Visit to a builder of ships' steering gear. They need a shaft angle transmitter that tells the bridge where the rudder stands. A lever from the rudder stock turns it, and it sends 4 to 20 mA to their controller. They and similar customers would take about 300 a year.

**Mounting, fixed by them.** Their split clamp has a 38 mm bore, grips a length of 40 mm and may butt against whatever lies behind it. In front of the clamp, the lever needs 25 mm of 10 mm shaft (h7), with a place for its set screw. The loads act at the shaft's tip: 250 N sideways, and 70 N along the shaft either way.

**Duty.** It swings slowly, usually within ±45°, and dithers round midships for days. If the linkage comes off, it must survive full turns.

**Room.** No more than 200 mm long, 100 mm wide with its cable entry, and 70 mm high. It hangs from the clamp alone, so keep it under 0.9 kg.

**Surroundings.** Salt spray, hosing down (IP66), vibration, air up to 70 °C.

**Electrics.** Supply 12 to 33 V DC, nominally 24 V at about 1 W. Their input is 250 ohms and must be driven even at 12 V. One cable comes in by an M20 x 1.5 entry, with 1.5 mm² cores and an earth wire. Wires do get swapped on board: the supply on any two signal or supply terminals must not kill it.

**On board.** The fitter wires it and sets midships and both end positions with hand tools. Opening it for that must not let damp into the measuring part.

This is a middle-priced product: reliability sells it, but waste would show. We are a machining and electronics shop. The budget covers only small, simple tools, and one fitter builds each unit by hand.

The designer's answer:

Stations are in mm from the flange's front face, positive toward the cover.

## Design decisions

**1. What the lever does to the shaft.** The transmitter is passive. The rudder supplies the torque, and the unit adds only bearing and seal drag, estimated at 0.01 to 0.05 N m. The hard case is 250 N at the tip, at -65. Rotation is slow, so static load governs the bearings.

**2. Both bearings sit in the neck.** The clamp holds a 38 h8 neck, 40 long. The obvious layout puts the bearings behind it, in the body. The first bearing's centre would then be at about +4, 69 mm from the tip, and the 10 mm shaft would see 250 × 69 / 98.2 = 176 MPa. That is too near the 205 MPa yield of annealed 316. A thicker shaft behind the lever would cure it, but needs a larger seal and bearings.

Inside the neck, the centres are at -23 and +1:
- Bending at the front bearing: 250 × 42 / 98.2 = 107 MPa. The 9.6 mm grinding relief just behind it sees about the same.
- Front bearing: 250 × 66 / 24 = 688 N. Rear bearing: 250 × 42 / 24 = 438 N.
- A 6000 bearing (10 x 26 x 8) has a static rating near 2 kN.

The load goes from the bearings through the neck into the clamp, past the housing joints. The neck's wall round the bearings is 6 mm, and 4.25 mm at its thinnest, where the grooves for O-ring and circlip overlap.

**3. Play along the shaft.** A wave spring pushes the front outer ring rearward with about 60 N. The force runs through both bearings into a circlip in the bore and takes out their play. A 70 N pull exceeds it: (70 - 60) / 43 N/mm would be 0.23 mm, but a shoulder stops the shim at 0.2 mm. I accept that movement, since a stiffer spring would add bearing load and drag all the time.

**4. Reading the angle without contact.** A potentiometer is cheap, but dithering round midships wears one patch of its track, and a single-turn track has a gap. I put a magnet, poled across its diameter, on the shaft's end and an angle chip on the axis. Nothing rubs, and full turns do no harm. A 14-bit reading resolves 360 / 16384 = 0.022°.

The gap from magnet to sensing element is 3.2 mm, so a 0.2 mm shaft movement matters little. The magnet's holder is brass, which does not short its field.

**5. A housing for 300 a year.** A casting die is beyond the tool budget. A pot milled from solid means cutting a hollow 52 mm across and 57 mm deep from every block. I use one extruded 6063 profile, 58 mm square with 3 mm walls and solid corner bosses, cut to 57 mm for the sensor room and 28 mm for the terminal room. That is 85 mm a unit, or 25.5 m a year, from one simple die. Flange, front band, partition and cover are milled 6061 plates, 60 mm square.

**6. Four long screws hold the stack.** Short screws at each of the four fixed joints would mean sixteen, and would compete with the cover's screws for the bosses. Four M4 x 80 screws run from the flange into the terminal body, with 7 mm in its thread. The cover's four M4 x 10 screws enter the same channels from behind, so it comes off alone. The tie screws' heads lie 2 mm below the flange's face, clear of the clamp.

Spring pins of 2 mm square the fixed joints, hold them until the screws are in, and carry earth through the anodised stack.

**7. Water.**
- A sprung radial seal closes the neck's mouth. Its open side faces the sea, so a jet presses the lip onto the shaft.
- Five 1.8 mm cord gaskets lie in grooves 1.4 deep, a squeeze of 22%. They run inside the screws, so a wet screw channel stays outside.
- O-rings seal neck to flange and gland to wall.
- The shaft is 316. Aluminium that water reaches is anodised, and the outer screws go in with jointing paste.

**8. Two rooms.** The partition separates terminals from sensor. The harness crosses its 2 mm web through a 12 mm hole, which passes the 9.9 x 4.5 plug (10.9 over its corners). A slit grommet and silicone then seal it. This is meant to let the fitter open the cover in spray without wetting the sensor room.

The 3 mm wall gives the M20 x 1.5 gland only two turns of thread, so a locknut backs it.

**9. Electronics.** The sensor board carries the chip and a processor. The output board, stacked behind it, makes 5 V and drives the loop. The terminal board has four screw terminals and the button that teaches midships and both ends. The button sits to one side of the cable's cores, over the partition's ledge, which takes the push. The model leaves out the processor and the small components. At 12 V, 20 mA through 250 ohms takes 5 V and leaves 7 V for protection and driver. Fuses and blocking diodes protect against swapped wires.

## Making

- Shaft, neck, sleeve, magnet holder: turned. The neck's bearing bore and clamping seat are cut in one chucking, so they run true. The shaft is ground where bearings and seal run.
- Earth post: turned from hexagon brass, nickel plated.
- Plates: milled from two sides, anodised.
- Bodies: sawn from the profile, faced, drilled and anodised. Where earth passes, plates and bodies are left bare.
- Gaskets: compression moulded NBR in a two-plate mould.
- Boards: soldered and lacquered, contacts left bare.
- Bought: bearings, seal, spring, shim, circlips, magnet, pins, screws, spacers, connectors, gland.

## Assembly and service

1. Press the bearings onto the shaft with the sleeve between them. Fit the circlip, holder, pin and magnet.
2. Press dowel and band pins into the flange. Push the neck with its O-ring through from behind and screw down its collar.
3. Insert spring, shim and shaft group, then the bore circlip. Press in the greased seal from the front, over a sleeve that covers the shaft's flat.
4. Stack spacers, sensor board, spacers and output board. Plug in the harness.
5. Slide band and main body over the boards. Lead the harness through the partition as it goes on, fit the grommet and pot it.
6. Fit the terminal board, then the terminal body with its gland. Tighten the tie screws crosswise.
7. Calibrate over a full turn, close the cover, test for leaks.

On board, only the cover and the gland's blanking pin are removed. Reaching the sensor means undoing the tie screws; the harness has a service loop for lifting the partition.

## Check against the brief

- **Clamp and lever:** met; 38 h8 x 40, less a 0.8 mm chamfer at the mouth, and 10 h7 x 25, less a 0.5 mm chamfer at the tip, with a flat for the screw. Whether a tight clamp pinches the front bearing's bore is to be tested.
- **250 N at the tip:** met as a static load, by calculation; 107 MPa in the shaft against a yield of 205, 688 N on the worse bearing against about 2 kN. Fatigue at the shaft's grinding relief is to be worked out and tested; its corners are drawn sharp and need a radius.
- **70 N along the shaft:** met both ways. A push adds to the spring's force, and 70 + 60 = 130 N on the rear bearing compares with about 0.5 kN, a quarter of its static rating, the usual axial limit for so small a bearing; a pull moves the shaft 0.2 mm.
- **Dither and full turns:** no stop and no rubbing sensor. The seal runs on unhardened 316, so its wear is to be tested, as is that of the bearings under long dither.
- **Size:** met; 176.5 x 89 x 60, within 200 x 100 x 70.
- **Under 0.9 kg:** met on estimate. The pieces add up to 0.73 kg, which leaves 0.17 kg for the harness and the small components.
- **Salt spray:** 316, anodising and jointing paste are chosen for it; a salt spray test is still to do.
- **IP66:** to be tested. There is no vent, so temperature swings load the seals.
- **Vibration:** threads are locked; to be tested.
- **70 °C:** to be tested. The 140 mA supply fuse should still hold about 73 mA, against a draw of 49 mA.
- **12 to 33 V, about 1 W:** the range is designed for and to be tested. The power is met by calculation at nominal voltage: 24 × (0.049 - 0.008) = 1.0 W at midships, where the loop carries 12 mA instead of 20, and at most 24 × 0.049 = 1.2 W, with the rudder at one end. At 33 V it is at most 1.6 W.
- **250 ohms at 12 V:** 7 V of headroom by calculation; to be tested.
- **Swapped wires:** designed for; surge and fault tests are still to do.
- **Cable and earth:** met; M20 x 1.5 gland, 1.5 mm² terminals, earth post. The cover is not bonded, as it lies over extra-low voltage only.
- **Setting on board:** designed for, with the cover off; teaching is to be tested. The potted seal that keeps damp from the sensor room is to be tested.
- **Magnet field at the chip:** estimated at 49 to 73 mT where 30 is needed; to be measured.
- **Middle price:** not costed.
- **Small, simple tools:** not shown; the extrusion die and the gasket mould must be priced against the tool budget before release.

design.py (build123d, millimetres) builds the pieces and their assembly, and ends with product, the parts list, where each made piece names the folder of its shop programs. Its other words: bodies: what moves as one, the first standing still; joins: how the copies of a body hold; joints: a tree, each at 0 in the pose drawn; holds_by: the pair that keeps a setting, or hand, or load; flexible: thin and springy; cables: drawn only; order: each copy with the way it comes from, and how far; show: about six seconds of the product at work; stands: false if it is held, hung or bolted down; mounted: what a wall, door or bench holds; part_of: the larger machine; in_place: wound, tied or threaded where it sits; carries: the load of its use; yearly: how many are made in a year; spec: the ratings, loads, sizes and flows of such a product. Part 1 of 2:

FILE: design.py
"""Marine shaft angle transmitter: a magnet on the shaft turns over a magnetoresistive chip; 12 to 33 V in, 4 to 20 mA out."""
import math

from build123d import *


# Square stack; x runs from the flange's front face to the cover
PLATE_W, PLATE_BEVEL = 60, 4
BODY_W, BODY_BEVEL, BODY_EDGE_R = 58, 3.5, 1
FLANGE_T, BAND_T, MAIN_L, PARTITION_T, TERMINAL_L, COVER_T = 9, 5, 57, 8, 28, 4.5
END_CHAMFER, EDGE_BREAK, LEAD_IN = 1, 0.3, 0.5
AXIS_Z = PLATE_W / 2
BAND_X = FLANGE_T
MAIN_X = BAND_X + BAND_T
PARTITION_X = MAIN_X + MAIN_L
TERMINAL_X = PARTITION_X + PARTITION_T
COVER_X = TERMINAL_X + TERMINAL_L
REAR_X = COVER_X + COVER_T

# Metric threads: pitch and clearance hole
PITCH = {3: 0.5, 4: 0.7, 5: 0.8}
CLEAR = {3: 3.4, 4: 4.5}
DRILL_POINT = 0.3  # of the diameter, at 118 degrees

# Inside of the profile, spigots and gaskets
WALL, BOSS_R, BOSS_BLEND, TIE_SQUARE = 3, 5.5, 3, 48
SPIGOT_H, SPIGOT_PLAY, NUT_RELIEF_W = 1.5, 0.3, 14
CORD, GROOVE_W, GROOVE_DEPTH = 1.8, 2.6, 1.4  # squeezed 22%, groove filled to 72%
PIP_D, PIP_T, PIP_SPACING = 3, 0.8, 20  # two pips a side wedge the gasket in its groove
WINDOW_W, WINDOW_R = 48.6, 18.5
WELL_W, WELL_R, WEB_T, COVER_WALL = 30, 6, 2, 2.5
HEAD_BORE, TIE_SINK, TIE_L, COVER_SINK, COVER_SCREW_L, PORT_THREAD = 8, 6, 80, 2.2, 10, 9
TIE_HOLES = [(u * TIE_SQUARE / 2, v * TIE_SQUARE / 2) for u, v in ((1, 1), (-1, 1), (-1, -1), (1, -1))]

# Two spring pins inside each fixed joint's gasket square the stack, hold it until it is screwed, and earth its sections
JOINT_PIN_D, BAND_PIN_L, PARTITION_PIN_L, PARTITION_PIN_DEPTH, BODY_PIN_DEPTH = 2, 14, 8, 3, 6
JOINT_PINS = [(16, side * 23.8) for side in (1, -1)]
FLANGE_PIN_DEPTH = (BAND_PIN_L - BAND_T) / 2
RIB_R, RIB_BLEND, RIB_SETBACK = 2.2, 1.5, 2  # the profile's ribs for these pins end short of the cover's spigot
RIB_RELIEF_FROM, RIB_RELIEF_R = (12, 17), 5

# Neck: the 38 h8 seat for the ship's clamp
NECK_D, NECK_FIT, NECK_L, NECK_CHAMFER = 38, 0.03, 40, 0.8
FLANGE_BORE = NECK_D + 0.02  # H7 once it is anodised
# Its collar behind the flange
COLLAR_D, COLLAR_T, COLLAR_FLATS, COLLAR_PCD = 50, 3, WINDOW_W - 0.4, 44
COLLAR_X = FLANGE_T + COLLAR_T
SCREW_ANGLE, SPACER_ANGLE, DOWEL_ANGLE = 20, 45, 70
COLLAR_SCREW_L, M3_THREAD, M3_DRILLED = 8, 6, 7
DOWEL_D, DOWEL_L, DOWEL_PLAY, PIN_GRIP, REAM_STOCK = 3, 8, 0.2, 0.02, 0.2
DOWEL_DEPTH = DOWEL_L - COLLAR_T
RING_CORD, RING_GROOVE_W, RING_GROOVE_DEPTH = 1.5, 2, 1.15
NECK_RING_BORE, NECK_RING_X = 35.5, FLANGE_T / 2
SEAL_LEAD, SEAL_LEAD_ANGLE = 1, 30
SEAL_LEAD_R = SEAL_LEAD * math.tan(math.radians(SEAL_LEAD_ANGLE))

# Shaft: 10 h7
SHAFT_D, SHAFT_FIT, SHAFT_OUT = 10, 0.01, 25
TIP_X = -NECK_L - SHAFT_OUT
FLAT_L, FLAT_DEPTH, CENTRE_D = 16, 1, 2.5  # flat for the lever's screw, and centre hole

# Bearings 6000 on m5 journals in an H7 bore, radial seal DIN 3760 and circlips DIN 471 and 472
BEARING_D, BEARING_W, BEARING_SPAN, JOURNAL_GRIP = 26, 8, 24, 0.01
INNER_RING_D, BEARING_SEAL_BORE, BEARING_RECESS_D, BEARING_RECESS = 15.1, 15.7, 22.6, 0.4  # the bearing's seals lie in its recesses
REAR_BEARING_X = -3
FRONT_BEARING_X = REAR_BEARING_X - BEARING_SPAN
SHOULDER_X, SHOULDER_D = FRONT_BEARING_X + BEARING_W, 12
CLIP_X = REAR_BEARING_X + BEARING_W
SHAFT_CLIP_T, SHAFT_GROOVE_D, SHAFT_GROOVE_W = 1, 9.6, 1.1
BORE_CLIP_T, BORE_GROOVE_D, BORE_GROOVE_W = 1.2, 27.2, 1.3
RELIEF_W, RELIEF_D = 1.1, 9.6
SLEEVE_D, SLEEVE_BORE, SLEEVE_L = BEARING_D - 0.1, 23, BEARING_SPAN - BEARING_W - 0.25  # free under preload, bears under a fitting push
SLEEVE_PILOT, SLEEVE_WEB, SLEEVE_LEAD = SHOULDER_D + 0.5, 3, 1  # its web rides on the shaft's shoulder until the neck's bore centres it
SHIM_BORE, SHIM_D, SHIM_T = 19, BEARING_D - 0.1, 1  # DIN 988: takes the spring's whole width, and bears on the outer ring alone
SHIM_X = FRONT_BEARING_X - SHIM_T
WAVE_D, WAVE_BORE, WAVE_T, WAVE_TURNS, WAVE_FREE, WAVE_ROOM = 23.7, 19, 0.4, 3, 4.4, 3  # preloads both bearings with 45 to 65 N
STOP_X, STOP_D = SHIM_X - 0.2, 24  # a harder pull brings the shim onto this shoulder
BORE_FLOOR_X, THROAT_D = SHIM_X - WAVE_ROOM, 18
SEAL_D, SEAL_W, SEAL_DEPTH, SEAL_GRIP = 22, 7, 7.5, 0.2
SEAL_FLOOR_X = SEAL_DEPTH - NECK_L

# Boards and their spacers
BOARD_W, BOARD_R, BOARD_T, BOARD_HOLE, BOARD_SCREW_L = 47, 17.5, 1.6, 3.2, 6
SPACER_L, SPACER_AF, SPACER_THREAD = 18, 5.5, 8
SENSOR_X = COLLAR_X + SPACER_L
OUTPUT_X = SENSOR_X + BOARD_T + SPACER_L
LEDGE_X, WELL_FLOOR_X = TERMINAL_X + SPIGOT_H, PARTITION_X - SPIGOT_H + WEB_T
GLAND_EDGE, EARTH_CUT, TERMINAL_BOARD_R, NOTCH_W = -13, (-6, -14), 2, 6  # the terminal board stays clear of the gland and the earth post
LEDGE_HOLES = [(8, side * 19) for side in (1, -1)]

# Magnet and sensor
MAGNET_D, MAGNET_T, MAGNET_PLAY, AIR_GAP = 9, 2.5, 0.1, 3.2  # 2.7 to 3.9 with tolerances and thrust: 73 to 49 mT, where the chip needs 30
CHIP_H, ELEMENT_DEPTH = 1.7, 0.4
MAGNET_FACE_X = SENSOR_X - CHIP_H + ELEMENT_DEPTH - AIR_GAP
HOLDER_D, HOLDER_L, STUB_D, STUB_L, GLUE_PLAY = 12, 14, 6, 8, 0.04
HOLDER_X = MAGNET_FACE_X - HOLDER_L
PIN_D, PIN_L, PIN_AT, PIN_HOLE = 2, 10, STUB_L / 2, 2.4  # the holder's glue fills the play round the pin

# Connectors, harness, earth post and labels
STACK_AT, STACK_WAYS, STACK_PITCH, STACK_PIN, STACK_HOLE, STACK_SOCKET_H = (0, 19), 6, 2.54, 0.64, 1, 8.5
HARNESS_AT, GROMMET_AT, HARNESS_END_AT, HARNESS_END_TURN = (13, -6.5), (15, 5.5), (19.5, -6.5), -90
NOTCH_AT = (HARNESS_END_AT[0], GROMMET_AT[1])
WIRE_PITCH, WIRE_BEND, LOOP_R = 1.3, 3.5, 8
PLUG_WAYS, PLUG_PITCH, PLUG_PIN, PLUG_HOLE, WIRE_D = 4, 2, 0.5, 0.75, 1.1
SOCKET, SOCKET_OFFSET, SOCKET_H, SOCKET_WALL, SOCKET_FLOOR, PLUG_TOP, KEY_W = (9.9, 4.5), -0.55, 6, 0.5, 1.5, 8, 3
BLOCK_AT, BLOCK_WAYS, BLOCK_PITCH, BLOCK_HOLE, BLOCK_H = (10, 0), 4, 5, 1.3, 13.8  # 28 from the gland: ferruled cores bend at 5 diameters
BUTTON_AT, BUTTON_W, BUTTON_H, BUTTON_TOP = (-4, 17), 6, 3.5, 5  # clear of the cores, and over the partition's ledge, which takes the push
GROMMET_HOLE, GROMMET_D, GROMMET_BORE, GROMMET_LIP, GROMMET_NOSE_D, GROMMET_NOSE_L = 12, 15, 5.5, 1.5, 13.5, 3
POTTING_D, POTTING_H = 18, 3
EARTH_AT, EARTH_AF, EARTH_H, EARTH_STUD, EARTH_RELIEF_W, EARTH_RELIEF_D = (-12, -20), 7.94, 12, 6.5, 1.3, 3.9
EARTH_STUD_D, M5_THREAD, M5_DRILLED = 5, 7.7, 8.9
M4_THREAD, M4_DRILLED, EARTH_SCREW_L, WASHER_T = 8.1, 9.2, 6, 0.5
LABEL, LABEL_T = (36, 20), 0.2

# Cable gland M20 x 1.5 (EN 62444); heights from the wall outward
GLAND_X = TERMINAL_X + TERMINAL_L / 2
GLAND_THREAD, GLAND_PITCH, GLAND_AF, GLAND_CORNERS, GLAND_HEX_H = 20, 1.5, 24, 27, 3.2
GLAND_WAIST_D, CAP_THREAD, CAP_THREAD_FROM = 20.2, 22, 5
CAP_FROM, CAP_D, CAP_L, CAP_HEX_AT, CAP_CONE_L, CAP_NOSE_D = 9.7, 23.8, 20.3, 4.8, 3.7, 16.5
GLAND_TURN, CAP_TURN = 36, 2
GLAND_ENTRY_L, GLAND_TOP, GLAND_BORE, LOCKNUT_T, CABLE_D = 6.5, 17, 14, 3, 12
CLAMP_D, CLAMP_FROM, GLAND_SEAL_D, GLAND_SEAL_L, CAP_WALL = 18, 9, 15, 9, 1.2
CLAMP_L = CAP_FROM + CAP_L - CAP_WALL - CLAMP_FROM

ON_BASE = (Align.CENTER, Align.CENTER, Align.MIN)
HANGING = (Align.CENTER, Align.CENTER, Align.MAX)


def on_collar(angle, count=4):
    """Places on the collar's pitch circle."""
    turns = [math.radians(angle + k * 360 / count) for k in range(count)]
    return [(COLLAR_PCD / 2 * math.cos(t), COLLAR_PCD / 2 * math.sin(t)) for t in turns]


def row(ways, pitch, centre=(0, 0), turn=0):
    """A connector's pins, along X or turned from it."""
    pins = [Vector(*centre) + Vector((k - (ways - 1) / 2) * pitch, 0).rotate(Axis.Z, turn) for k in range(ways)]
    return [(pin.X, pin.Y) for pin in pins]


COLLAR_HOLES, SPACER_HOLES, DOWEL_AT = on_collar(SCREW_ANGLE), on_collar(SPACER_ANGLE), on_collar(DOWEL_ANGLE)[0]
BLOCK_PINS, HARNESS_END_PINS = row(BLOCK_WAYS, BLOCK_PITCH, BLOCK_AT, -90), row(PLUG_WAYS, PLUG_PITCH, HARNESS_END_AT, HARNESS_END_TURN)


def bevelled_square(width=PLATE_W, bevel=PLATE_BEVEL):
    with BuildSketch() as square:
        Rectangle(width, width)
        chamfer(square.vertices(), bevel)
        fillet(square.vertices(), BODY_EDGE_R)
    return square.sketch


def chamber(grow=0.0):
    """The profile's hollow, which passes inside the four screw bosses. Spigots, grooves and gaskets run parallel to it."""
    boss, inset = Vector(*TIE_HOLES[0]), BODY_W / 2 - WALL - BOSS_BLEND
    blend = Vector(boss.X - math.sqrt((BOSS_R + BOSS_BLEND) ** 2 - (boss.Y - inset) ** 2), inset)
    radius = BOSS_BLEND + grow
    wall, touch = blend + Vector(0, radius), blend + (boss - blend).normalized() * radius
    corner = [Vector(wall.Y, -wall.X), Vector(wall.Y, wall.X), Vector(touch.Y, touch.X), touch, wall]
    with BuildSketch() as hollow:
        with BuildLine():
            for turn in range(0, 360, 90):
                a, b, c, d, e = (point.rotate(Axis.Z, turn) for point in corner)
                Line(a, b)
                RadiusArc(b, c, -radius)
                RadiusArc(c, d, BOSS_R - grow)
                RadiusArc(d, e, -radius)
        make_face()
    return hollow.sketch


def gasket_groove():
    with BuildSketch() as groove:
        add(chamber(GROOVE_W - SPIGOT_PLAY))
        add(chamber(-SPIGOT_PLAY), mode=Mode.SUBTRACT)
    return groove.sketch


def ribbed_chamber():
    """The hollow with a rib for each spring pin, in the corner between a wall and a boss."""
    with BuildSketch() as hollow:
        add(chamber())
        with Locations(*[(u + RIB_R, v + math.copysign(RIB_R, v)) for u, v in JOINT_PINS]):
            ribs = RectangleRounded(4 * RIB_R, 4 * RIB_R, RIB_R, mode=Mode.SUBTRACT)
        roots = [corner for corner in hollow.vertices() if max(corner.distance_to(ribs), corner.distance_to(chamber().wire())) < 1e-4]
        fillet(roots, RIB_BLEND)
    return hollow.sketch


def rib_reliefs():
    """The two corners of a spigot that give way to the ribs."""
    with BuildSketch() as reliefs:
        with Locations(RIB_RELIEF_FROM):
            RectangleRounded(PLATE_W / 2, PLATE_W / 2, RIB_RELIEF_R, align=Align.MIN)
        mirror(about=Plane.XZ)
    return reliefs.sketch


def body_profile():
    """The extrusion of both bodies, from the maker's own die: one hollow, and solid bosses that are drilled afterwards."""
    with BuildSketch() as profile:
        add(bevelled_square(BODY_W, BODY_BEVEL))
        add(ribbed_chamber(), mode=Mode.SUBTRACT)
    return profile.sketch


def half_section(*corners):
    """Half the section of a round piece about Z, from (diameter, z) corners."""
    with BuildSketch(Plane.XZ) as section:
        with BuildLine():
            Polyline(*[(d / 2, z) for d, z in corners], close=True)
        make_face()
    return section.sketch


def ring_section(bore, outside, length, edge=EDGE_BREAK):
    """Half the section of a ring on z = 0 with its four edges broken."""
    with BuildSketch(Plane.XZ) as section:
        with Locations((bore / 2, 0)):
            Rectangle((outside - bore) / 2, length, align=Align.MIN)
        chamfer(section.vertices(), edge)
    return section.sketch


def blind_hole(size, depth, drill, drilled):
    """A tapped or reamed hole below z = 0, with its chamfer and the drilled hole under it."""
    with BuildPart() as hole:
        revolve(half_section((0, 0), (size + 2 * EDGE_BREAK, 0), (size, -EDGE_BREAK), (size, -depth), (drill, -depth),
                             (drill, -drilled), (0, -drilled - DRILL_POINT * drill)), Axis.Z)
    return hole.part


def pin_holes(depth):
    """A joint's two drilled holes for spring pins, below z = 0."""
    d = JOINT_PIN_D
    with BuildPart() as hole:
        revolve(half_section((0, 0), (d + 2 * EDGE_BREAK, 0), (d, -EDGE_BREAK), (d, -depth), (0, -depth - DRILL_POINT * d)), Axis.Z)
    with BuildPart() as holes:
        with Locations(*JOINT_PINS):
            add(hole.part)
    return holes.part


def both_ends(length):
    """The planes at z = 0 and z = length, both facing out."""
    return Plane.XY.rotated((180, 0, 0)), Plane.XY.offset(length)


def end_face(piece, end):
    """The front (0) or rear (-1) face of a piece in the making."""
    return piece.faces().filter_by(Plane.XY).sort_by(Axis.Z)[end]


def hole_rims(face):
    return [edge for wire in face.inner_wires() for edge in wire.edges()]


# Made pieces

def make_shaft():
    plain, journal, stub = SHAFT_D - SHAFT_FIT, SHAFT_D + JOURNAL_GRIP, STUB_D - GLUE_PLAY
    end = HOLDER_X + STUB_L
    with BuildPart() as shaft:
        revolve(half_section(
            (0, TIP_X + CENTRE_D / 2 / math.tan(math.radians(30))), (CENTRE_D, TIP_X),
            (plain - 2 * LEAD_IN, TIP_X), (plain, TIP_X + LEAD_IN), (plain, BORE_FLOOR_X), (journal, BORE_FLOOR_X),
            (journal, SHOULDER_X), (SHOULDER_D, SHOULDER_X), (SHOULDER_D, REAR_BEARING_X), (journal, REAR_BEARING_X),
            (journal, CLIP_X), (plain, CLIP_X), (plain, HOLDER_X - LEAD_IN), (plain - 2 * LEAD_IN, HOLDER_X),
            (stub, HOLDER_X), (stub, end - LEAD_IN), (stub - 2 * LEAD_IN, end), (0, end)), Axis.Z)
        # Grinding reliefs at the shoulder, and the DIN 471 groove
        for d, start, width in ((RELIEF_D, SHOULDER_X - RELIEF_W, RELIEF_W), (RELIEF_D, REAR_BEARING_X, RELIEF_W),
                                (SHAFT_GROOVE_D, CLIP_X, SHAFT_GROOVE_W)):
            with BuildSketch(Plane.XY.offset(start)):
                Circle(SHOULDER_D)
                Circle(d / 2, mode=Mode.SUBTRACT)
            extrude(amount=width, mode=Mode.SUBTRACT)
        with Locations((0, FLAT_DEPTH - SHAFT_D / 2, TIP_X)):
            Box(SHAFT_D, SHAFT_D, FLAT_L, align=(Align.CENTER, Align.MAX, Align.MIN), mode=Mode.SUBTRACT)
        with Locations((0, 0, HOLDER_X + PIN_AT)):
            Cylinder((PIN_D - PIN_GRIP) / 2, SHAFT_D, rotation=(90, 0, 0), mode=Mode.SUBTRACT)
    return shaft.part


def make_neck():
    seat, front = NECK_D - NECK_FIT, -NECK_L
    with BuildPart() as neck:
        revolve(half_section(
            (SEAL_D + 2 * SEAL_LEAD_R, front), (seat - 2 * NECK_CHAMFER, front), (seat, front + NECK_CHAMFER), (seat, FLANGE_T),
            (COLLAR_D, FLANGE_T), (COLLAR_D, COLLAR_X - LEAD_IN), (COLLAR_D - 2 * LEAD_IN, COLLAR_X),
            (BEARING_D + 2 * SEAL_LEAD_R, COLLAR_X), (BEARING_D, COLLAR_X - SEAL_LEAD), (BEARING_D, STOP_X), (STOP_D, STOP_X),
            (STOP_D, BORE_FLOOR_X), (THROAT_D, BORE_FLOOR_X), (THROAT_D, SEAL_FLOOR_X), (SEAL_D, SEAL_FLOOR_X),
            (SEAL_D, front + SEAL_LEAD)), Axis.Z)
        with BuildSketch(Plane.XY.offset(NECK_RING_X)):  # O-ring groove
            Circle(COLLAR_D / 2)
            Circle(NECK_D / 2 - RING_GROOVE_DEPTH, mode=Mode.SUBTRACT)
        extrude(amount=RING_GROOVE_W / 2, both=True, mode=Mode.SUBTRACT)
        with Locations((0, 0, CLIP_X + BORE_CLIP_T)):  # DIN 472 groove
            Cylinder(BORE_GROOVE_D / 2, BORE_GROOVE_W, align=HANGING, mode=Mode.SUBTRACT)
        with BuildSketch(Plane.XY.offset(front)):  # four flats pass the front band's window
            Rectangle(COLLAR_FLATS, COLLAR_FLATS)
        extrude(amount=NECK_L + COLLAR_X, mode=Mode.INTERSECT)
        with BuildSketch(Plane.XY.offset(FLANGE_T)):
            with Locations(*COLLAR_HOLES, *SPACER_HOLES):
                Circle(CLEAR[3] / 2)
            with Locations(DOWEL_AT):
                Circle((DOWEL_D + DOWEL_PLAY) / 2)
        extrude(amount=COLLAR_T, mode=Mode.SUBTRACT)
    return neck.part


def make_flange():
    with BuildPart() as flange:
        extrude(bevelled_square(), FLANGE_T)
        chamfer(end_face(flange, 0).edges(), END_CHAMFER)
        chamfer(end_face(flange, -1).edges(), EDGE_BREAK)
        revolve(half_section((0, 0), (FLANGE_BORE + 2 * EDGE_BREAK, 0), (FLANGE_BORE, EDGE_BREAK), (FLANGE_BORE, FLANGE_T - SEAL_LEAD),
                             (FLANGE_BORE + 2 * SEAL_LEAD_R, FLANGE_T), (0, FLANGE_T)), Axis.Z, mode=Mode.SUBTRACT)
        with Locations(Plane.YX), Locations(*TIE_HOLES):
            CounterBoreHole(CLEAR[4] / 2, HEAD_BORE / 2, TIE_SINK)
        with Locations((0, 0, FLANGE_T)):
            with Locations(*COLLAR_HOLES, *SPACER_HOLES):
                add(M3_HOLE, mode=Mode.SUBTRACT)
            with Locations(DOWEL_AT):
                add(DOWEL_HOLE, mode=Mode.SUBTRACT)
            add(FLANGE_PIN_HOLES, mode=Mode.SUBTRACT)
    return flange.part


def make_front_band():
    with BuildPart() as band:
        extrude(bevelled_square(), BAND_T)
        chamfer(end_face(band, 0).edges() + end_face(band, -1).edges(), EDGE_BREAK)
        with BuildSketch(Plane.XY.offset(BAND_T)):
            add(chamber(-SPIGOT_PLAY))
        extrude(amount=SPIGOT_H)
        chamfer(end_face(band, -1).edges(), LEAD_IN)
        with BuildSketch():
            RectangleRounded(WINDOW_W, WINDOW_W, WINDOW_R)
        extrude(amount=BAND_T + SPIGOT_H, mode=Mode.SUBTRACT)
        chamfer(hole_rims(end_face(band, 0)), LEAD_IN)
        with BuildSketch(Plane.XY, Plane.XY.offset(BAND_T - GROOVE_DEPTH)):
            add(gasket_groove())
        extrude(amount=GROOVE_DEPTH, mode=Mode.SUBTRACT)
        with BuildSketch(Plane.XY.offset(BAND_T)):
            add(rib_reliefs())
        extrude(amount=SPIGOT_H, mode=Mode.SUBTRACT)
        with Locations(Plane.YX), Locations(*TIE_HOLES):
            CounterSinkHole(CLEAR[4] / 2, CLEAR[4] / 2 + EDGE_BREAK, BAND_T, 90)
        with Locations(*both_ends(BAND_T)), Locations(*JOINT_PINS):
            CounterSinkHole(JOINT_PIN_D / 2, JOINT_PIN_D / 2 + EDGE_BREAK, BAND_T, 90)
    return band.part


def make_main_body():
    with BuildPart() as body:
        extrude(body_profile(), MAIN_L)
        with Locations(*TIE_HOLES):
            Hole(CLEAR[4] / 2)
        chamfer(hole_rims(end_face(body, 0)) + hole_rims(end_face(body, -1)), EDGE_BREAK)
        with Locations(*both_ends(MAIN_L)):
            add(BODY_PIN_HOLES, mode=Mode.SUBTRACT)
    return body.part


def make_partition():
    with BuildPart() as partition:
        extrude(bevelled_square(), PARTITION_T)
        chamfer(end_face(partition, 0).edges() + end_face(partition, -1).edges(), EDGE_BREAK)
        with BuildSketch(Plane.XY.offset(-SPIGOT_H), Plane.XY.offset(PARTITION_T)):
            add(chamber(-SPIGOT_PLAY))
        extrude(amount=SPIGOT_H)
        chamfer(end_face(partition, 0).edges() + end_face(partition, -1).edges(), LEAD_IN)
        with BuildSketch(Plane.XY, Plane.XY.offset(PARTITION_T - GROOVE_DEPTH)):
            add(gasket_groove())
        extrude(amount=GROOVE_DEPTH, mode=Mode.SUBTRACT)
        with BuildSketch(Plane.XY.offset(WEB_T - SPIGOT_H)):  # the well leaves two ledges for the terminal board
            RectangleRounded(WINDOW_W, WELL_W, WELL_R)
        extrude(amount=PARTITION_T + 2 * SPIGOT_H, mode=Mode.SUBTRACT)
        with BuildSketch(Plane.XY.offset(-SPIGOT_H), Plane.XY.offset(PARTITION_T)):
            add(rib_reliefs())
        extrude(amount=SPIGOT_H, mode=Mode.SUBTRACT)
        with Locations(*both_ends(PARTITION_T)):  # blind, so that the wall stays tight
            add(PARTITION_PIN_HOLES, mode=Mode.SUBTRACT)
        with Locations(Plane.YX), Locations(*TIE_HOLES):
            CounterSinkHole(CLEAR[4] / 2, CLEAR[4] / 2 + EDGE_BREAK, PARTITION_T, 90)
        with Locations((0, 0, PARTITION_T)):  # room for the corners of the gland's locknut
            Box(PLATE_W, NUT_RELIEF_W, SPIGOT_H, align=ON_BASE, mode=Mode.SUBTRACT)
        with Locations(GROMMET_AT):
            Hole(GROMMET_HOLE / 2)
        with Locations((0, 0, PARTITION_T + SPIGOT_H)):
            with Locations(*LEDGE_HOLES):
                add(M3_HOLE, mode=Mode.SUBTRACT)
            with Locations(EARTH_AT):
                add(M5_HOLE, mode=Mode.SUBTRACT)
    return partition.part


def make_terminal_body():
    with BuildPart() as body:
        extrude(body_profile(), TERMINAL_L)
        with BuildSketch(Plane.XY.offset(TERMINAL_L)):
            add(chamber())
        extrude(amount=-RIB_SETBACK, mode=Mode.SUBTRACT)
        with Locations(*TIE_HOLES):  # drilled through, so that the anodising bath runs through the threads
            Hole((4 - PITCH[4]) / 2)
        with Locations(*both_ends(TERMINAL_L)), Locations(*TIE_HOLES):  # M4 from both ends
            Hole(4 / 2, PORT_THREAD)
        chamfer(hole_rims(end_face(body, 0)) + hole_rims(end_face(body, -1)), EDGE_BREAK)
        with Locations(both_ends(TERMINAL_L)[0]):
            add(BODY_PIN_HOLES, mode=Mode.SUBTRACT)
        with Locations(Plane((-BODY_W / 2, 0, TERMINAL_L / 2), z_dir=(-1, 0, 0))):  # M20 x 1.5 for the gland
            CounterSinkHole(GLAND_THREAD / 2, GLAND_THREAD / 2 + EDGE_BREAK, 2 * WALL, 90)
    return body.part


def make_end_cover():
    with BuildPart() as cover:
        extrude(bevelled_square(), COVER_T)
        chamfer(end_face(cover, 0).edges(), EDGE_BREAK)
        chamfer(end_face(cover, -1).edges(), END_CHAMFER)
        with BuildSketch(Plane.XY.offset(-SPIGOT_H)):
            add(chamber(-SPIGOT_PLAY))
        extrude(amount=SPIGOT_H)
        chamfer(end_face(cover, 0).edges(), LEAD_IN)
        with BuildSketch():
            add(gasket_groove())
        extrude(amount=GROOVE_DEPTH, mode=Mode.SUBTRACT)
        with BuildSketch(Plane.XY.offset(COVER_T - COVER_WALL)):
            RectangleRounded(WINDOW_W, WINDOW_W, WINDOW_R)
        extrude(amount=-COVER_T, mode=Mode.SUBTRACT)
        with PolarLocations(BODY_W / 2 - WALL, 4):  # room for the gland's locknut, whichever way the cover goes on
            Box(4 * WALL, NUT_RELIEF_W, SPIGOT_H, align=HANGING, mode=Mode.SUBTRACT)
        with Locations((0, 0, COVER_T)), Locations(*TIE_HOLES):
            CounterBoreHole(CLEAR[4] / 2, HEAD_BORE / 2, COVER_SINK)
    return cover.part


def make_gasket():
    path = chamber(GROOVE_W / 2 - SPIGOT_PLAY).wire()
    with BuildPart() as gasket:
        with BuildSketch(Plane(path @ 0, x_dir=(0, 0, 1), z_dir=path % 0)):
            Circle(CORD / 2)
        sweep(path=path)
        with PolarLocations(path.bounding_box().max.X, 4), GridLocations(0, PIP_SPACING, 1, 2):
            Cylinder(PIP_D / 2, PIP_T)
    return gasket.part


def make_spacer_sleeve():
    with BuildPart() as sleeve:
        Cylinder(SLEEVE_D / 2, SLEEVE_L, align=ON_BASE)
        with Locations(*both_ends(SLEEVE_L)):
            CounterBoreHole(SLEEVE_PILOT / 2, SLEEVE_BORE / 2, (SLEEVE_L - SLEEVE_WEB) / 2)
        chamfer(sleeve.edges().filter_by(GeomType.CIRCLE).group_by(SortBy.RADIUS)[0], SLEEVE_LEAD)
        chamfer(end_face(sleeve, 0).edges() + end_face(sleeve, -1).edges(), EDGE_BREAK)
    return sleeve.part


def make_magnet_holder():
    with BuildPart() as holder:
        revolve(ring_section(STUB_D, HOLDER_D, HOLDER_L, LEAD_IN), Axis.Z)
        with Locations((0, 0, HOLDER_L)):
            Hole((MAGNET_D + MAGNET_PLAY) / 2, MAGNET_T)
        chamfer(hole_rims(end_face(holder, -1)), EDGE_BREAK)
        with Locations((0, 0, PIN_AT)):
            Cylinder(PIN_HOLE / 2, 2 * HOLDER_D, rotation=(90, 0, 0), mode=Mode.SUBTRACT)
    return holder.part


def make_earth_post():
    with BuildPart() as post:
        with BuildSketch():
            RegularPolygon(EARTH_AF / 2, 6, major_radius=False)
        extrude(amount=EARTH_H)
        revolve(half_section((0, 0), (EARTH_RELIEF_D, 0), (EARTH_RELIEF_D, -EARTH_RELIEF_W), (EARTH_STUD_D, -EARTH_RELIEF_W),
                             (EARTH_STUD_D, LEAD_IN - EARTH_STUD), (EARTH_STUD_D - 2 * LEAD_IN, -EARTH_STUD), (0, -EARTH_STUD)), Axis.Z)
        with Locations((0, 0, EARTH_H)):
            add(M4_HOLE, mode=Mode.SUBTRACT)
    return post.part


def stacked_board():
    """The outline and holes that the sensor board and the output board share."""
    with BuildSketch() as outline:
        RectangleRounded(BOARD_W, BOARD_W, BOARD_R)
        with Locations(*SPACER_HOLES):
            Circle(BOARD_HOLE / 2, mode=Mode.SUBTRACT)
        with Locations(*row(STACK_WAYS, STACK_PITCH, STACK_AT)):
            Circle(STACK_HOLE / 2, mode=Mode.SUBTRACT)
    return outline.sketch


def make_sensor_board():
    with BuildPart() as board:
        extrude(stacked_board(), BOARD_T)
    return board.part


def make_output_board():
    with BuildPart() as board:
        extrude(stacked_board(), BOARD_T)
        with Locations(*row(PLUG_WAYS, PLUG_PITCH, HARNESS_AT)):
            Hole(PLUG_HOLE / 2)
    return board.part


def make_terminal_board():
    edge = BOARD_W / 2
    with BuildPart() as board:
        with BuildSketch() as outline:
            Polygon((edge, -edge), (edge, edge), (GLAND_EDGE, edge), (GLAND_EDGE, EARTH_CUT[1]), EARTH_CUT, (EARTH_CUT[0], -edge), align=None)
            fillet(outline.vertices().sort_by(Axis.X)[:-2], TERMINAL_BOARD_R)
            fillet(outline.vertices().sort_by(Axis.X)[-2:], BOARD_R)
            SlotCenterPoint((PLATE_W / 2, NOTCH_AT[1]), NOTCH_AT, NOTCH_W, mode=Mode.SUBTRACT)  # way for the harness
        extrude(amount=BOARD_T)
        for places, d in ((LEDGE_HOLES, BOARD_HOLE), (BLOCK_PINS, BLOCK_HOLE), (HARNESS_END_PINS, PLUG_HOLE)):
            with Locations(*places):
                Hole(d / 2)
    return board.part


# Bought pieces, to their catalogue sizes

def gland_hexagon(height):
    """A spanner hexagon with turned and chamfered corners."""
    with BuildPart() as hexagon:
        with BuildSketch():
            RegularPolygon(GLAND_AF / 2, 6, major_radius=False)
        extrude(amount=height)
        revolve(half_section((0, 0), (GLAND_AF + 0.1, 0), (GLAND_CORNERS, EDGE_BREAK), (GLAND_CORNERS, height - EDGE_BREAK),
                             (GLAND_AF + 0.1, height), (0, height)), Axis.Z, mode=Mode.INTERSECT)
    return hexagon.part


def bare_thread():
    """The groove of the right-hand thread on the gland's body, as far as the cap leaves it bare."""
    start, flank = CAP_THREAD_FROM - GLAND_PITCH, 0.35 * GLAND_PITCH
    root, crest, width = GLAND_WAIST_D + 0.1, CAP_THREAD + 0.1, 0.92 * GLAND_PITCH
    with BuildPart() as turn:
        sweep(half_section((crest, start), (root, start + flank), (root, start + width - flank), (crest, start + width)),
              Edge.make_helix(GLAND_PITCH, GLAND_PITCH, CAP_THREAD / 2, (0, 0, start)), is_frenet=True)
    return [Pos(0, 0, k * GLAND_PITCH) * turn.part for k in range(math.ceil((CAP_FROM - start) / GLAND_PITCH))]


def make_gland_body():
    turns = bare_thread()
    with BuildPart() as gland:
        add(gland_hexagon(GLAND_HEX_H))
        Cylinder(GLAND_THREAD / 2 + RING_GROOVE_W - 0.1, RING_GROOVE_DEPTH, align=ON_BASE, mode=Mode.SUBTRACT)
        revolve(half_section(
            (0, -GLAND_ENTRY_L), (GLAND_THREAD - 2 * LEAD_IN, -GLAND_ENTRY_L), (GLAND_THREAD, LEAD_IN - GLAND_ENTRY_L),
            (GLAND_THREAD, GLAND_HEX_H), (GLAND_WAIST_D, GLAND_HEX_H), (GLAND_WAIST_D, CAP_THREAD_FROM), (CAP_THREAD, CAP_THREAD_FROM + LEAD_IN),
            (CAP_THREAD, GLAND_TOP - LEAD_IN), (CAP_THREAD - 2 * LEAD_IN, GLAND_TOP), (0, GLAND_TOP)), Axis.Z)
        with Locations((0, 0, GLAND_TOP)):
            CounterBoreHole(GLAND_BORE / 2, CLAMP_D / 2, GLAND_TOP - CLAMP_FROM)
        for turn in turns:
            add(turn, mode=Mode.SUBTRACT)
    return gland.part


def make_gland_cap():
    cone, mouth = CAP_L - CAP_CONE_L, CABLE_D + 1
    with BuildPart() as cap:
        revolve(half_section((0, 0), (CAP_D - 2 * EDGE_BREAK, 0), (CAP_D, EDGE_BREAK), (CAP_D, cone), (CAP_NOSE_D, CAP_L), (0, CAP_L)), Axis.Z)
        hexagon = gland_hexagon(GLAND_HEX_H + EDGE_BREAK)
        with Locations((0, 0, CAP_HEX_AT)):
            add(hexagon)
        revolve(half_section((0, 0), (CAP_THREAD, 0), (CAP_THREAD, cone - CAP_WALL), (CLAMP_D, CAP_L - CAP_WALL - 1.5),
                             (GLAND_SEAL_D, CAP_L - CAP_WALL), (mouth, CAP_L - CAP_WALL), (mouth, CAP_L), (0, CAP_L)), Axis.Z, mode=Mode.SUBTRACT)
    return cap.part


def make_clamping_ring():
    seat = CLAMP_L - GLAND_SEAL_L
    with BuildPart() as ring:
        revolve(half_section((CABLE_D + 1, 0), (CLAMP_D, 0), (CLAMP_D, CLAMP_L - 1.5), (GLAND_SEAL_D + 1, CLAMP_L - 0.5),
                             (GLAND_SEAL_D, CLAMP_L - 0.5), (GLAND_SEAL_D, seat), (CABLE_D + 1, seat)), Axis.Z)
        with Locations((0, 0, CLAMP_L)), PolarLocations(CLAMP_D / 2, 12):  # fingers, which the cap's cone closes
            Box(4, 0.6, 6, align=HANGING, mode=Mode.SUBTRACT)
    return ring.part


def make_gland_seal():
    with BuildPart() as seal:
        revolve(ring_section(CABLE_D - 0.4, GLAND_SEAL_D + 0.3, GLAND_SEAL_L), Axis.Z)
    return seal.part


def make_gland_plug():
    with BuildPart() as plug:
        Cylinder(CABLE_D / 2, GLAND_SEAL_L + 1, align=HANGING)
        chamfer(plug.edges().filter_by(GeomType.CIRCLE), LEAD_IN)
    return plug.part


def make_locknut():
    with BuildPart() as nut:
        add(gland_hexagon(LOCKNUT_T))
        Hole(GLAND_THREAD / 2)
    return nut.part


def make_o_ring(bore):
    with BuildPart() as ring:
        Torus((bore + RING_CORD) / 2, RING_CORD / 2)
    return ring.part


def make_inner_ring():
    with BuildPart() as ring:
        revolve(ring_section(SHAFT_D, INNER_RING_D, BEARING_W), Axis.Z)
    return ring.part


def make_outer_ring():
    with BuildPart() as ring:
        revolve(ring_section(BEARING_SEAL_BORE, BEARING_D, BEARING_W), Axis.Z)
        with Locations(*both_ends(BEARING_W)):
            Hole(BEARING_RECESS_D / 2, BEARING_RECESS)
    return ring.part


def make_shim():
    with BuildPart() as shim:
        revolve(ring_section(SHIM_BORE, SHIM_D, SHIM_T, 0.1), Axis.Z)
    return shim.part


def make_shaft_seal():
    lip, case = SHAFT_D - 0.4, SEAL_D + SEAL_GRIP
    with BuildPart() as seal:  # second lip, case, and the sealing lip with the bead of its garter spring, which faces the sea
        revolve(half_section((SHAFT_D - 0.1, 0), (11, 0), (13, 0.6), (15, 0), (SEAL_D - 2 * LEAD_IN, 0), (case, LEAD_IN), (case, SEAL_W - LEAD_IN),
                             (SEAL_D - 2 * LEAD_IN, SEAL_W), (19, SEAL_W), (19, 2), (14.5, 2), (13.5, 3.5), (14.5, 4.4), (14.5, 5.6),
                             (13.5, 6.2), (11.5, 6.2), (lip, 5.2), (lip, 4.8), (11.6, 2.6), (11.6, 1.4), (SHAFT_D - 0.1, 0.5)), Axis.Z)
    return seal.part


def make_wave_spring():
    step = (WAVE_ROOM + 0.3) / WAVE_TURNS
    rise = (step + 0.1 - WAVE_T) / 2
    angles = [math.radians(a) for a in range(30, 390, 15)]
    with BuildPart() as spring:
        for turn in range(WAVE_TURNS):
            middle, wave = (turn - (WAVE_TURNS - 1) / 2) * step - WAVE_T / 2, rise * (-1) ** turn
            inset = 0.1 * (turn % 2)
            rims = [Edge.make_spline([Vector(d / 2 * math.cos(t), d / 2 * math.sin(t), middle + wave * math.cos(3 * t)) for t in angles], periodic=True)
                    for d in (WAVE_BORE + inset, WAVE_D - inset)]
            add(Solid.extrude(Face.make_surface_from_curves(*rims), (0, 0, WAVE_T)))
    return spring.part


def make_circlip(outside, bore, thickness, lug_at, lug_r, eye_d, half_gap, offsets):
    with BuildPart() as clip:
        with BuildSketch():
            with Locations((offsets[0], 0)):
                Circle(outside / 2)
            with Locations((offsets[1], 0)):
                Circle(bore / 2, mode=Mode.SUBTRACT)
            spread = outside * math.tan(math.radians(half_gap))
            Polygon((0, 0), (outside, -spread), (outside, spread), align=None, mode=Mode.SUBTRACT)
            with PolarLocations(lug_at, 2, -half_gap, 4 * half_gap):
                Circle(lug_r)
                Circle(eye_d / 2, mode=Mode.SUBTRACT)
        extrude(amount=thickness)
    return clip.part


def make_pin(d, length, edge):
    with BuildPart() as pin:
        Cylinder(d / 2, length, align=ON_BASE)
        chamfer(pin.edges().filter_by(GeomType.CIRCLE), edge)
    return pin.part


def make_spring_pin(length):
    with BuildPart() as pin:  # as it sits in its hole; 2.3 across when free
        revolve(ring_section(JOINT_PIN_D - 0.4, JOINT_PIN_D + PIN_GRIP, length, 0.08), Axis.Z)
        Box(0.2, JOINT_PIN_D, length, align=(Align.CENTER, Align.MIN, Align.MIN), mode=Mode.SUBTRACT)
    return pin.part


def make_screw(d, length, head, key=None):
    """head: its outline from the bearing face up. With a key's size it has a hexagon socket, else a cross recess."""
    height, tip = head[-1][1], 0.7 * PITCH[d]
    with BuildPart() as screw:
        revolve(half_section((0, -length), (d - 2 * tip, -length), (d, tip - length), (d, 0), *head, (0, height)), Axis.Z)
        with BuildSketch(Plane.XY.offset(height)):
            if key:
                RegularPolygon(key / 2, 6, major_radius=False)
            else:
                Rectangle(d, d / 5)
                Rectangle(d / 5, d)
        extrude(amount=-0.55 * height, mode=Mode.SUBTRACT)
    return screw.part


def make_washer():
    with BuildPart() as washer:
        Cylinder(8 / 2, WASHER_T, align=ON_BASE)
        Hole(4.3 / 2)
        with PolarLocations(8 / 2, 11):  # its teeth, pressed flat
            Box(2, 0.3, WASHER_T, align=ON_BASE, mode=Mode.SUBTRACT)
    return washer.part


def make_board_spacer():
    with BuildPart() as spacer:
        with BuildSketch():
            RegularPolygon(SPACER_AF / 2, 6, major_radius=False)
        extrude(amount=SPACER_L)
        Cylinder(3 / 2, SPACER_THREAD, align=HANGING)
        chamfer(end_face(spacer, 0).edges(), EDGE_BREAK)
        with Locations((0, 0, SPACER_L)):
            Hole(3 / 2, SPACER_THREAD)
    return spacer.part


def make_sensor_chip():
    with BuildPart() as chip:  # SOIC-8, with its sensing element in the middle
        with Locations((0, 0, CHIP_H)):
            Box(3.9, 4.9, 1.5, align=HANGING)
        with GridLocations(4.3, 1.27, 2, 4):
            Box(0.5, 0.4, 1, align=ON_BASE)
        with GridLocations(5.3, 1.27, 2, 4):
            Box(0.7, 0.4, 0.2, align=ON_BASE)
    return chip.part


def make_stacking_header():
    with BuildPart() as header:
        with Locations((0, 0, 0), (0, 0, SPACER_L - STACK_SOCKET_H - STACK_PITCH)):
            Box(STACK_WAYS * STACK_PITCH, STACK_PITCH, STACK_PITCH, align=ON_BASE)
        with Locations((0, 0, -3)), Locations(*row(STACK_WAYS, STACK_PITCH)):
            Box(STACK_PIN, STACK_PIN, SPACER_L + 0.5, align=ON_BASE)
    return header.part


def make_stacking_socket():
    with BuildPart() as socket:
        Box(STACK_WAYS * STACK_PITCH, STACK_PITCH, STACK_SOCKET_H, align=ON_BASE)
        with Locations(*row(STACK_WAYS, STACK_PITCH)):
            Box(STACK_PIN, STACK_PIN, 3, align=HANGING)
            with Locations((0, 0, STACK_SOCKET_H)):
                Box(STACK_PIN, STACK_PIN, 7, align=HANGING, mode=Mode.SUBTRACT)
                Cone(0.3, 0.9, 0.6, align=HANGING, mode=Mode.SUBTRACT)
    return socket.part


def make_harness_socket():
    with BuildPart() as socket:
        with Locations((0, SOCKET_OFFSET)):
            Box(*SOCKET, SOCKET_H, align=ON_BASE)
        with BuildSketch(Plane.XY.offset(SOCKET_FLOOR)), Locations((0, SOCKET_OFFSET)):
            Rectangle(SOCKET[0] - 2 * SOCKET_WALL, SOCKET[1] - 2 * SOCKET_WALL)
            Rectangle(KEY_W, SOCKET[1], align=(Align.CENTER, Align.MIN))
        extrude(amount=SOCKET_H, mode=Mode.SUBTRACT)
        with Locations((0, 0, -3.4)), Locations(*row(PLUG_WAYS, PLUG_PITCH)):
            Cylinder(PLUG_PIN / 2, 8.4, align=ON_BASE)
    return socket.part


def make_harness_plug():
    with BuildPart() as plug:
        with BuildSketch(Plane.XY.offset(SOCKET_FLOOR)), Locations((0, SOCKET_OFFSET)):
            Rectangle(SOCKET[0] - 2 * SOCKET_WALL, SOCKET[1] - 2 * SOCKET_WALL)
            Rectangle(KEY_W - 0.2, SOCKET[1] / 2, align=(Align.CENTER, Align.MIN))
        extrude(amount=SOCKET_H - SOCKET_FLOOR)
        chamfer(end_face(plug, 0).edges(), EDGE_BREAK)
        with Locations((0, SOCKET_OFFSET, SOCKET_H)):
            Box(*SOCKET, PLUG_TOP - SOCKET_H, align=ON_BASE)
        with Locations(*row(PLUG_WAYS, PLUG_PITCH)):
            Cylinder((PLUG_PIN - PIN_GRIP) / 2, SOCKET_H, align=ON_BASE, mode=Mode.SUBTRACT)
    return plug.part


def make_terminal_block():
    """The wires enter from -X."""
    with BuildPart() as block:
        with BuildSketch(Plane.XZ):
            Polygon((-4.6, 0), (5.2, 0), (5.2, 8), (3, BLOCK_H), (-3, BLOCK_H), (-4.6, 8), align=None)
        extrude(amount=BLOCK_WAYS * BLOCK_PITCH / 2, both=True)
        with GridLocations(0, BLOCK_PITCH, 1, BLOCK_WAYS):
            Box(0.9, 0.9, 3.5, align=HANGING)
            with Locations((-2, 0, 4.5)):
                Box(8, 3, 4, mode=Mode.SUBTRACT)
            with Locations((0, 0, BLOCK_H)):  # slotted screws in their wells
                Hole(1.9, 2)
                Box(3.4, 0.6, 2.8, align=HANGING, mode=Mode.SUBTRACT)
    return block.part


def make_teach_button():
    with BuildPart() as button:
        Box(BUTTON_W, BUTTON_W, BUTTON_H, align=ON_BASE)
        Cylinder(3.5 / 2, BUTTON_TOP, align=ON_BASE)
        with GridLocations(0, 4.5, 1, 2):  # its leads lie on the board, as the ledge leaves no room for pins
            Box(9, 0.7, 0.2, align=ON_BASE)
    return button.part


def make_grommet():
    behind, top = GROMMET_LIP + WEB_T, GROMMET_LIP + WEB_T + GROMMET_NOSE_L
    with BuildPart() as grommet:  # flange, waist, and the tapered nose that is pushed through the wall
        revolve(half_section((GROMMET_BORE, 0), (GROMMET_D - 2 * LEAD_IN, 0), (GROMMET_D, LEAD_IN), (GROMMET_D, GROMMET_LIP),
                             (GROMMET_HOLE, GROMMET_LIP), (GROMMET_HOLE, behind), (GROMMET_NOSE_D, behind), (GROMMET_NOSE_D, behind + LEAD_IN),
                             (GROMMET_HOLE - 2 * LEAD_IN, top), (GROMMET_BORE, top)), Axis.Z)
        Box(0.1, GROMMET_D, top, align=(Align.CENTER, Align.MIN, Align.MIN), mode=Mode.SUBTRACT)  # slit, to go round the finished harness
    return grommet.part


def make_potting():
    """Fills the grommet round the wires and covers its flange and slit, so that the terminal room is sealed from the sensor room."""
    nose = -WEB_T - GROMMET_NOSE_L
    with BuildPart() as potting:
        revolve(half_section((0, nose), (GROMMET_BORE, nose), (GROMMET_BORE, GROMMET_LIP), (GROMMET_D - 2 * LEAD_IN, GROMMET_LIP),
                             (GROMMET_D, GROMMET_LIP - LEAD_IN), (GROMMET_D, 0), (POTTING_D, 0), (POTTING_D, POTTING_H), (0, POTTING_H)), Axis.Z)
        fillet(end_face(potting, -1).edges(), POTTING_H - LEAD_IN)
        with GridLocations(0, WIRE_PITCH, 1, PLUG_WAYS):
            Hole(WIRE_D / 2)
    return potting.part


def make_label():
    with BuildPart() as label:
        with BuildSketch():
            RectangleRounded(*LABEL, 2)
        extrude(amount=LABEL_T)
    return label.part


M3_HOLE = blind_hole(3, M3_THREAD, 3 - PITCH[3], M3_DRILLED)
M4_HOLE = blind_hole(4, M4_THREAD, 4 - PITCH[4], M4_DRILLED)
M5_HOLE = blind_hole(5, M5_THREAD, 5 - PITCH[5], M5_DRILLED)
DOWEL_HOLE = blind_hole(DOWEL_D - PIN_GRIP, DOWEL_DEPTH, DOWEL_D - REAM_STOCK, DOWEL_DEPTH + 1)
FLANGE_PIN_HOLES, BODY_PIN_HOLES, PARTITION_PIN_HOLES = pin_holes(FLANGE_PIN_DEPTH), pin_holes(BODY_PIN_DEPTH), pin_holes(PARTITION_PIN_DEPTH)


def point(x, place=(0, 0)):
    """A place of the cross-section, at station x."""
    return [x, place[0], AXIS_Z + place[1]]


def rearward(x, place=(0, 0)):
    """A piece at station x with its Z toward the cover."""
    return Plane(point(x, place), x_dir=(0, 1, 0), z_dir=(1, 0, 0)).location


def forward(x, place=(0, 0)):
    """A piece at station x with its Z toward the shaft's tip."""
    return rearward(x, place) * Rot(0, 180, 0)


def on_gland(height, turn=0):
    """A piece on the gland's axis, so far out from the wall."""
    return Plane((GLAND_X, -BODY_W / 2 - height, AXIS_Z), x_dir=(1, 0, 0), z_dir=(0, -1, 0)).location * Rot(0, 0, turn)

if __name__ == "__main__":
    gasket, spacer, label = make_gasket(), make_board_spacer(), make_label()
    inner_ring, outer_ring = make_inner_ring(), make_outer_ring()
    band_pin, partition_pin = make_spring_pin(BAND_PIN_L), make_spring_pin(PARTITION_PIN_L)
    harness_socket, harness_plug = make_harness_socket(), make_harness_plug()
    shaft_circlip = make_circlip(12.4, SHAFT_GROOVE_D, SHAFT_CLIP_T, 6.2, 1.3, 1.5, 18, offsets=(-0.4, 0))
    bore_circlip = make_circlip(BORE_GROOVE_D, 23, BORE_CLIP_T, 11.6, 1.9, 2, 22, offsets=(0, 0.7))
    tie_screw = make_screw(4, TIE_L, [(7, 0), (7, 3.6), (6.3, 4)], key=3)
    collar_screw = make_screw(3, COLLAR_SCREW_L, [(5.5, 0), (5.5, 2.7), (5, 3)], key=2.5)
    cover_screw = make_screw(4, COVER_SCREW_L, [(7.6, 0), (7.6, 0.3), (6.9, 0.9), (5.3, 1.7), (3.1, 2.2)], key=2.5)
    board_screw = make_screw(3, BOARD_SCREW_L, [(5.6, 0), (5.6, 1.1), (4.8, 2), (3.2, 2.4)])
    earth_screw = make_screw(4, EARTH_SCREW_L, [(8, 0), (8, 1.4), (7, 2.5), (4.9, 3.1)])

    assembly = Compound(children=[
        rearward(0) * make_flange(),  # Flange-1
        rearward(0) * make_neck(),  # Neck-1
        rearward(BAND_X) * make_front_band(),  # Front band-1
        rearward(MAIN_X) * make_main_body(),  # Main body-1
        rearward(PARTITION_X) * make_partition(),  # Partition-1
        rearward(TERMINAL_X) * make_terminal_body(),  # Terminal body-1
        rearward(COVER_X) * make_end_cover(),  # End cover-1
        rearward(BAND_X + GROOVE_DEPTH / 2) * gasket,  # Gasket-1
        rearward(MAIN_X - GROOVE_DEPTH / 2) * gasket,  # Gasket-2
        rearward(PARTITION_X + GROOVE_DEPTH / 2) * gasket,  # Gasket-3
        rearward(TERMINAL_X - GROOVE_DEPTH / 2) * gasket,  # Gasket-4
        rearward(COVER_X + GROOVE_DEPTH / 2) * gasket,  # Gasket-5
        *[rearward(BAND_X - FLANGE_PIN_DEPTH, place) * band_pin for place in JOINT_PINS],  # Band pin
        *[forward(PARTITION_X + PARTITION_PIN_DEPTH, place) * partition_pin for place in JOINT_PINS],  # Partition pin
        *[rearward(TERMINAL_X - PARTITION_PIN_DEPTH, place) * partition_pin for place in JOINT_PINS],  # Partition pin
        *[forward(TIE_SINK, place) * tie_screw for place in TIE_HOLES],  # Tie screw
        *[rearward(REAR_X - COVER_SINK, place) * cover_screw for place in TIE_HOLES],  # Cover screw
        *[rearward(COLLAR_X, place) * collar_screw for place in COLLAR_HOLES],  # Collar screw
        forward(COLLAR_X, DOWEL_AT) * make_pin(DOWEL_D, DOWEL_L, 0.3),  # Dowel-1
        rearward(NECK_RING_X) * make_o_ring(NECK_RING_BORE),  # Neck O-ring-1
        rearward(0) * make_shaft(),  # Shaft-1
        *[rearward(x) * inner_ring for x in (FRONT_BEARING_X, REAR_BEARING_X)],  # Bearing inner ring
        *[rearward(x) * outer_ring for x in (FRONT_BEARING_X, REAR_BEARING_X)],  # Bearing outer ring
        forward(REAR_BEARING_X) * make_spacer_sleeve(),  # Spacer sleeve-1
        rearward(BORE_FLOOR_X + WAVE_ROOM / 2) * make_wave_spring(),  # Wave spring-1
        rearward(SHIM_X) * make_shim(),  # Thrust shim-1
        rearward(CLIP_X) * shaft_circlip,  # Shaft circlip-1
        rearward(CLIP_X) * bore_circlip,  # Bore circlip-1
        forward(SEAL_FLOOR_X) * make_shaft_seal(),  # Shaft seal-1
        rearward(HOLDER_X) * make_magnet_holder(),  # Magnet holder-1
        Location(point(HOLDER_X + PIN_AT, (0, -PIN_L / 2))) * make_pin(PIN_D, PIN_L, 0.2),  # Cross pin-1
        forward(MAGNET_FACE_X) * make_pin(MAGNET_D, MAGNET_T, 0.2),  # Magnet-1
        *[rearward(x, place) * spacer for x in (COLLAR_X, SENSOR_X + BOARD_T) for place in SPACER_HOLES],  # Board spacer
        forward(SENSOR_X + BOARD_T) * make_sensor_board(),  # Sensor board-1
        forward(SENSOR_X) * make_sensor_chip(),  # Sensor chip-1
        rearward(SENSOR_X + BOARD_T, STACK_AT) * make_stacking_header(),  # Stacking header-1
        forward(OUTPUT_X, STACK_AT) * make_stacking_socket(),  # Stacking socket-1
        rearward(OUTPUT_X) * make_output_board(),  # Output board-1
        *[rearward(OUTPUT_X + BOARD_T, place) * board_screw for place in SPACER_HOLES],  # Board screw
        rearward(OUTPUT_X + BOARD_T, HARNESS_AT) * harness_socket,  # Harness socket-1
        rearward(OUTPUT_X + BOARD_T, HARNESS_AT) * harness_plug,  # Harness plug-1
        forward(WELL_FLOOR_X + GROMMET_LIP, GROMMET_AT) * make_grommet(),  # Grommet-1
        rearward(WELL_FLOOR_X, GROMMET_AT) * make_potting(),  # Potting-1
        rearward(LEDGE_X) * make_terminal_board(),  # Terminal board-1
        *[rearward(LEDGE_X + BOARD_T, place) * board_screw for place in LEDGE_HOLES],  # Board screw
        rearward(LEDGE_X + BOARD_T, BLOCK_AT) * make_terminal_block(),  # Terminal block-1
        rearward(LEDGE_X + BOARD_T, BUTTON_AT) * make_teach_button(),  # Teach button-1
        rearward(LEDGE_X + BOARD_T, HARNESS_END_AT) * Rot(0, 0, HARNESS_END_TURN) * harness_socket,  # Harness socket-2
        rearward(LEDGE_X + BOARD_T, HARNESS_END_AT) * Rot(0, 0, HARNESS_END_TURN) * harness_plug,  # Harness plug-2
        rearward(LEDGE_X, EARTH_AT) * make_earth_post(),  # Earth post-1
        rearward(LEDGE_X + EARTH_H, EARTH_AT) * make_washer(),  # Earth washer-1
        rearward(LEDGE_X + EARTH_H + WASHER_T, EARTH_AT) * earth_screw,  # Earth screw-1
        on_gland(0, GLAND_TURN) * make_gland_body(),  # Gland body-1
        on_gland(RING_GROOVE_DEPTH / 2) * make_o_ring(GLAND_THREAD),  # Gland O-ring-1
        on_gland(-WALL - LOCKNUT_T, 30) * make_locknut(),  # Gland locknut-1
        on_gland(CLAMP_FROM) * make_clamping_ring(),  # Gland clamping ring-1
        on_gland(CLAMP_FROM + CLAMP_L - GLAND_SEAL_L) * make_gland_seal(),  # Gland seal-1
        on_gland(CLAMP_FROM + CLAMP_L) * make_gland_plug(),  # Gland plug-1
        on_gland(CAP_FROM, CAP_TURN) * make_gland_cap(),  # Gland cap-1
        Location(point(MAIN_X + MAIN_L / 2, (0, -BODY_W / 2 - LABEL_T))) * label,  # Label-1
        forward(REAR_X - COVER_WALL) * label,  # Label-2
    ])

FRONT, REAR, GLAND_SIDE, FAR_SIDE, ABOVE, BELOW = [-1, 0, 0], [1, 0, 0], [0, -1, 0], [0, 1, 0], [0, 0, 1], [0, 0, -1]


def copies(name, first, last):
    return [f"{name}-{k}" for k in range(first, last + 1)]


def put(names, way, travel):
    return {"put": names if isinstance(names, list) else [names], "from": way, "travel": travel}


def thread(male, d, pitch, start, end, place=(0, 0)):
    return {"male": male, "d": d, "pitch": pitch, "from": [*place, start], "to": [*place, end]}


def harness_wire(way, colour):
    """From the output board's plug round a service loop, on which the partition lifts off; through the potting and the
    terminal board's notch; and over into the other plug."""
    start, end = row(PLUG_WAYS, PLUG_PITCH, HARNESS_AT)[way], HARNESS_END_PINS[way]
    potted, notch = (row(PLUG_WAYS, WIRE_PITCH, place, 90)[way] for place in (GROMMET_AT, NOTCH_AT))
    start_x, end_x = (x + BOARD_T + PLUG_TOP for x in (OUTPUT_X, LEDGE_X))
    loop_x, loop_r, arch_r = start_x + WIRE_BEND, LOOP_R + start[0] - HARNESS_AT[0], (notch[1] - end[1]) / 2
    u, low, high = HARNESS_AT[0] - LOOP_R, HARNESS_AT[1] - WIRE_BEND, GROMMET_AT[1] - LOOP_R
    return {"d": WIRE_D, "finish": f"{colour} plastic", "through": [
        ["housing", point(start_x, start), REAR],
        ["housing", point(loop_x, (u + loop_r, low)), BELOW],
        ["housing", point(loop_x, (u, low - loop_r)), GLAND_SIDE],
        ["housing", point(loop_x, (u - loop_r, low)), ABOVE],
        ["housing", point(loop_x, (u - loop_r, high)), ABOVE],
        ["housing", point(loop_x, (u, high + loop_r)), FAR_SIDE],
        ["housing", point(loop_x, (potted[0] - WIRE_BEND, potted[1])), FAR_SIDE],
        ["housing", point(loop_x + WIRE_BEND, potted), REAR],
        ["housing", point(WELL_FLOOR_X + POTTING_H, potted), REAR],
        ["housing", point(LEDGE_X + BOARD_T, notch), REAR],
        ["housing", point(end_x + 2, notch), REAR],
        ["housing", point(end_x + 2 + arch_r, (end[0], end[1] + arch_r)), BELOW],
        ["housing", point(end_x + 2, end), FRONT],
        ["housing", point(end_x, end), FRONT]]}


product = {
    "name": "Marine shaft angle transmitter, 4 to 20 mA",
    "yearly": 300,
    "pieces": {
        "Flange": {"folder": "flange", "material": "aluminium 6061-T6", "finish": "#352e29 anodised aluminium"},
        "Neck": {"folder": "neck", "material": "aluminium 6061-T6", "finish": "#121214 anodised aluminium"},
        "Front band": {"folder": "front_band", "material": "aluminium 6061-T6", "finish": "#262627 anodised aluminium"},
        "Main body": {"folder": "main_body", "material": "aluminium 6063-T6", "finish": "#1c1b1a anodised aluminium"},
        "Partition": {"folder": "partition", "material": "aluminium 6061-T6", "finish": "#161616 anodised aluminium",
                      "threads": [thread(False, 5, PITCH[5], PARTITION_T + SPIGOT_H, PARTITION_T + SPIGOT_H - M5_THREAD, EARTH_AT)]},
        "Terminal body": {"folder": "terminal_body", "material": "aluminium 6063-T6", "finish": "#1c1b1a anodised aluminium"},
        "End cover": {"folder": "end_cover", "material": "aluminium 6061-T6", "finish": "#121213 anodised aluminium"},
        "Gasket": {"folder": "gasket", "material": "rubber NBR", "finish": "black rubber"},
        "Shaft": {"folder": "shaft", "material": "stainless steel 316", "finish": "stainless steel"},
        "Spacer sleeve": {"folder": "spacer_sleeve", "material": "aluminium 6061-T6", "finish": "aluminium"},
        "Magnet holder": {"folder": "magnet_holder", "material": "brass C360", "finish": "brass"},
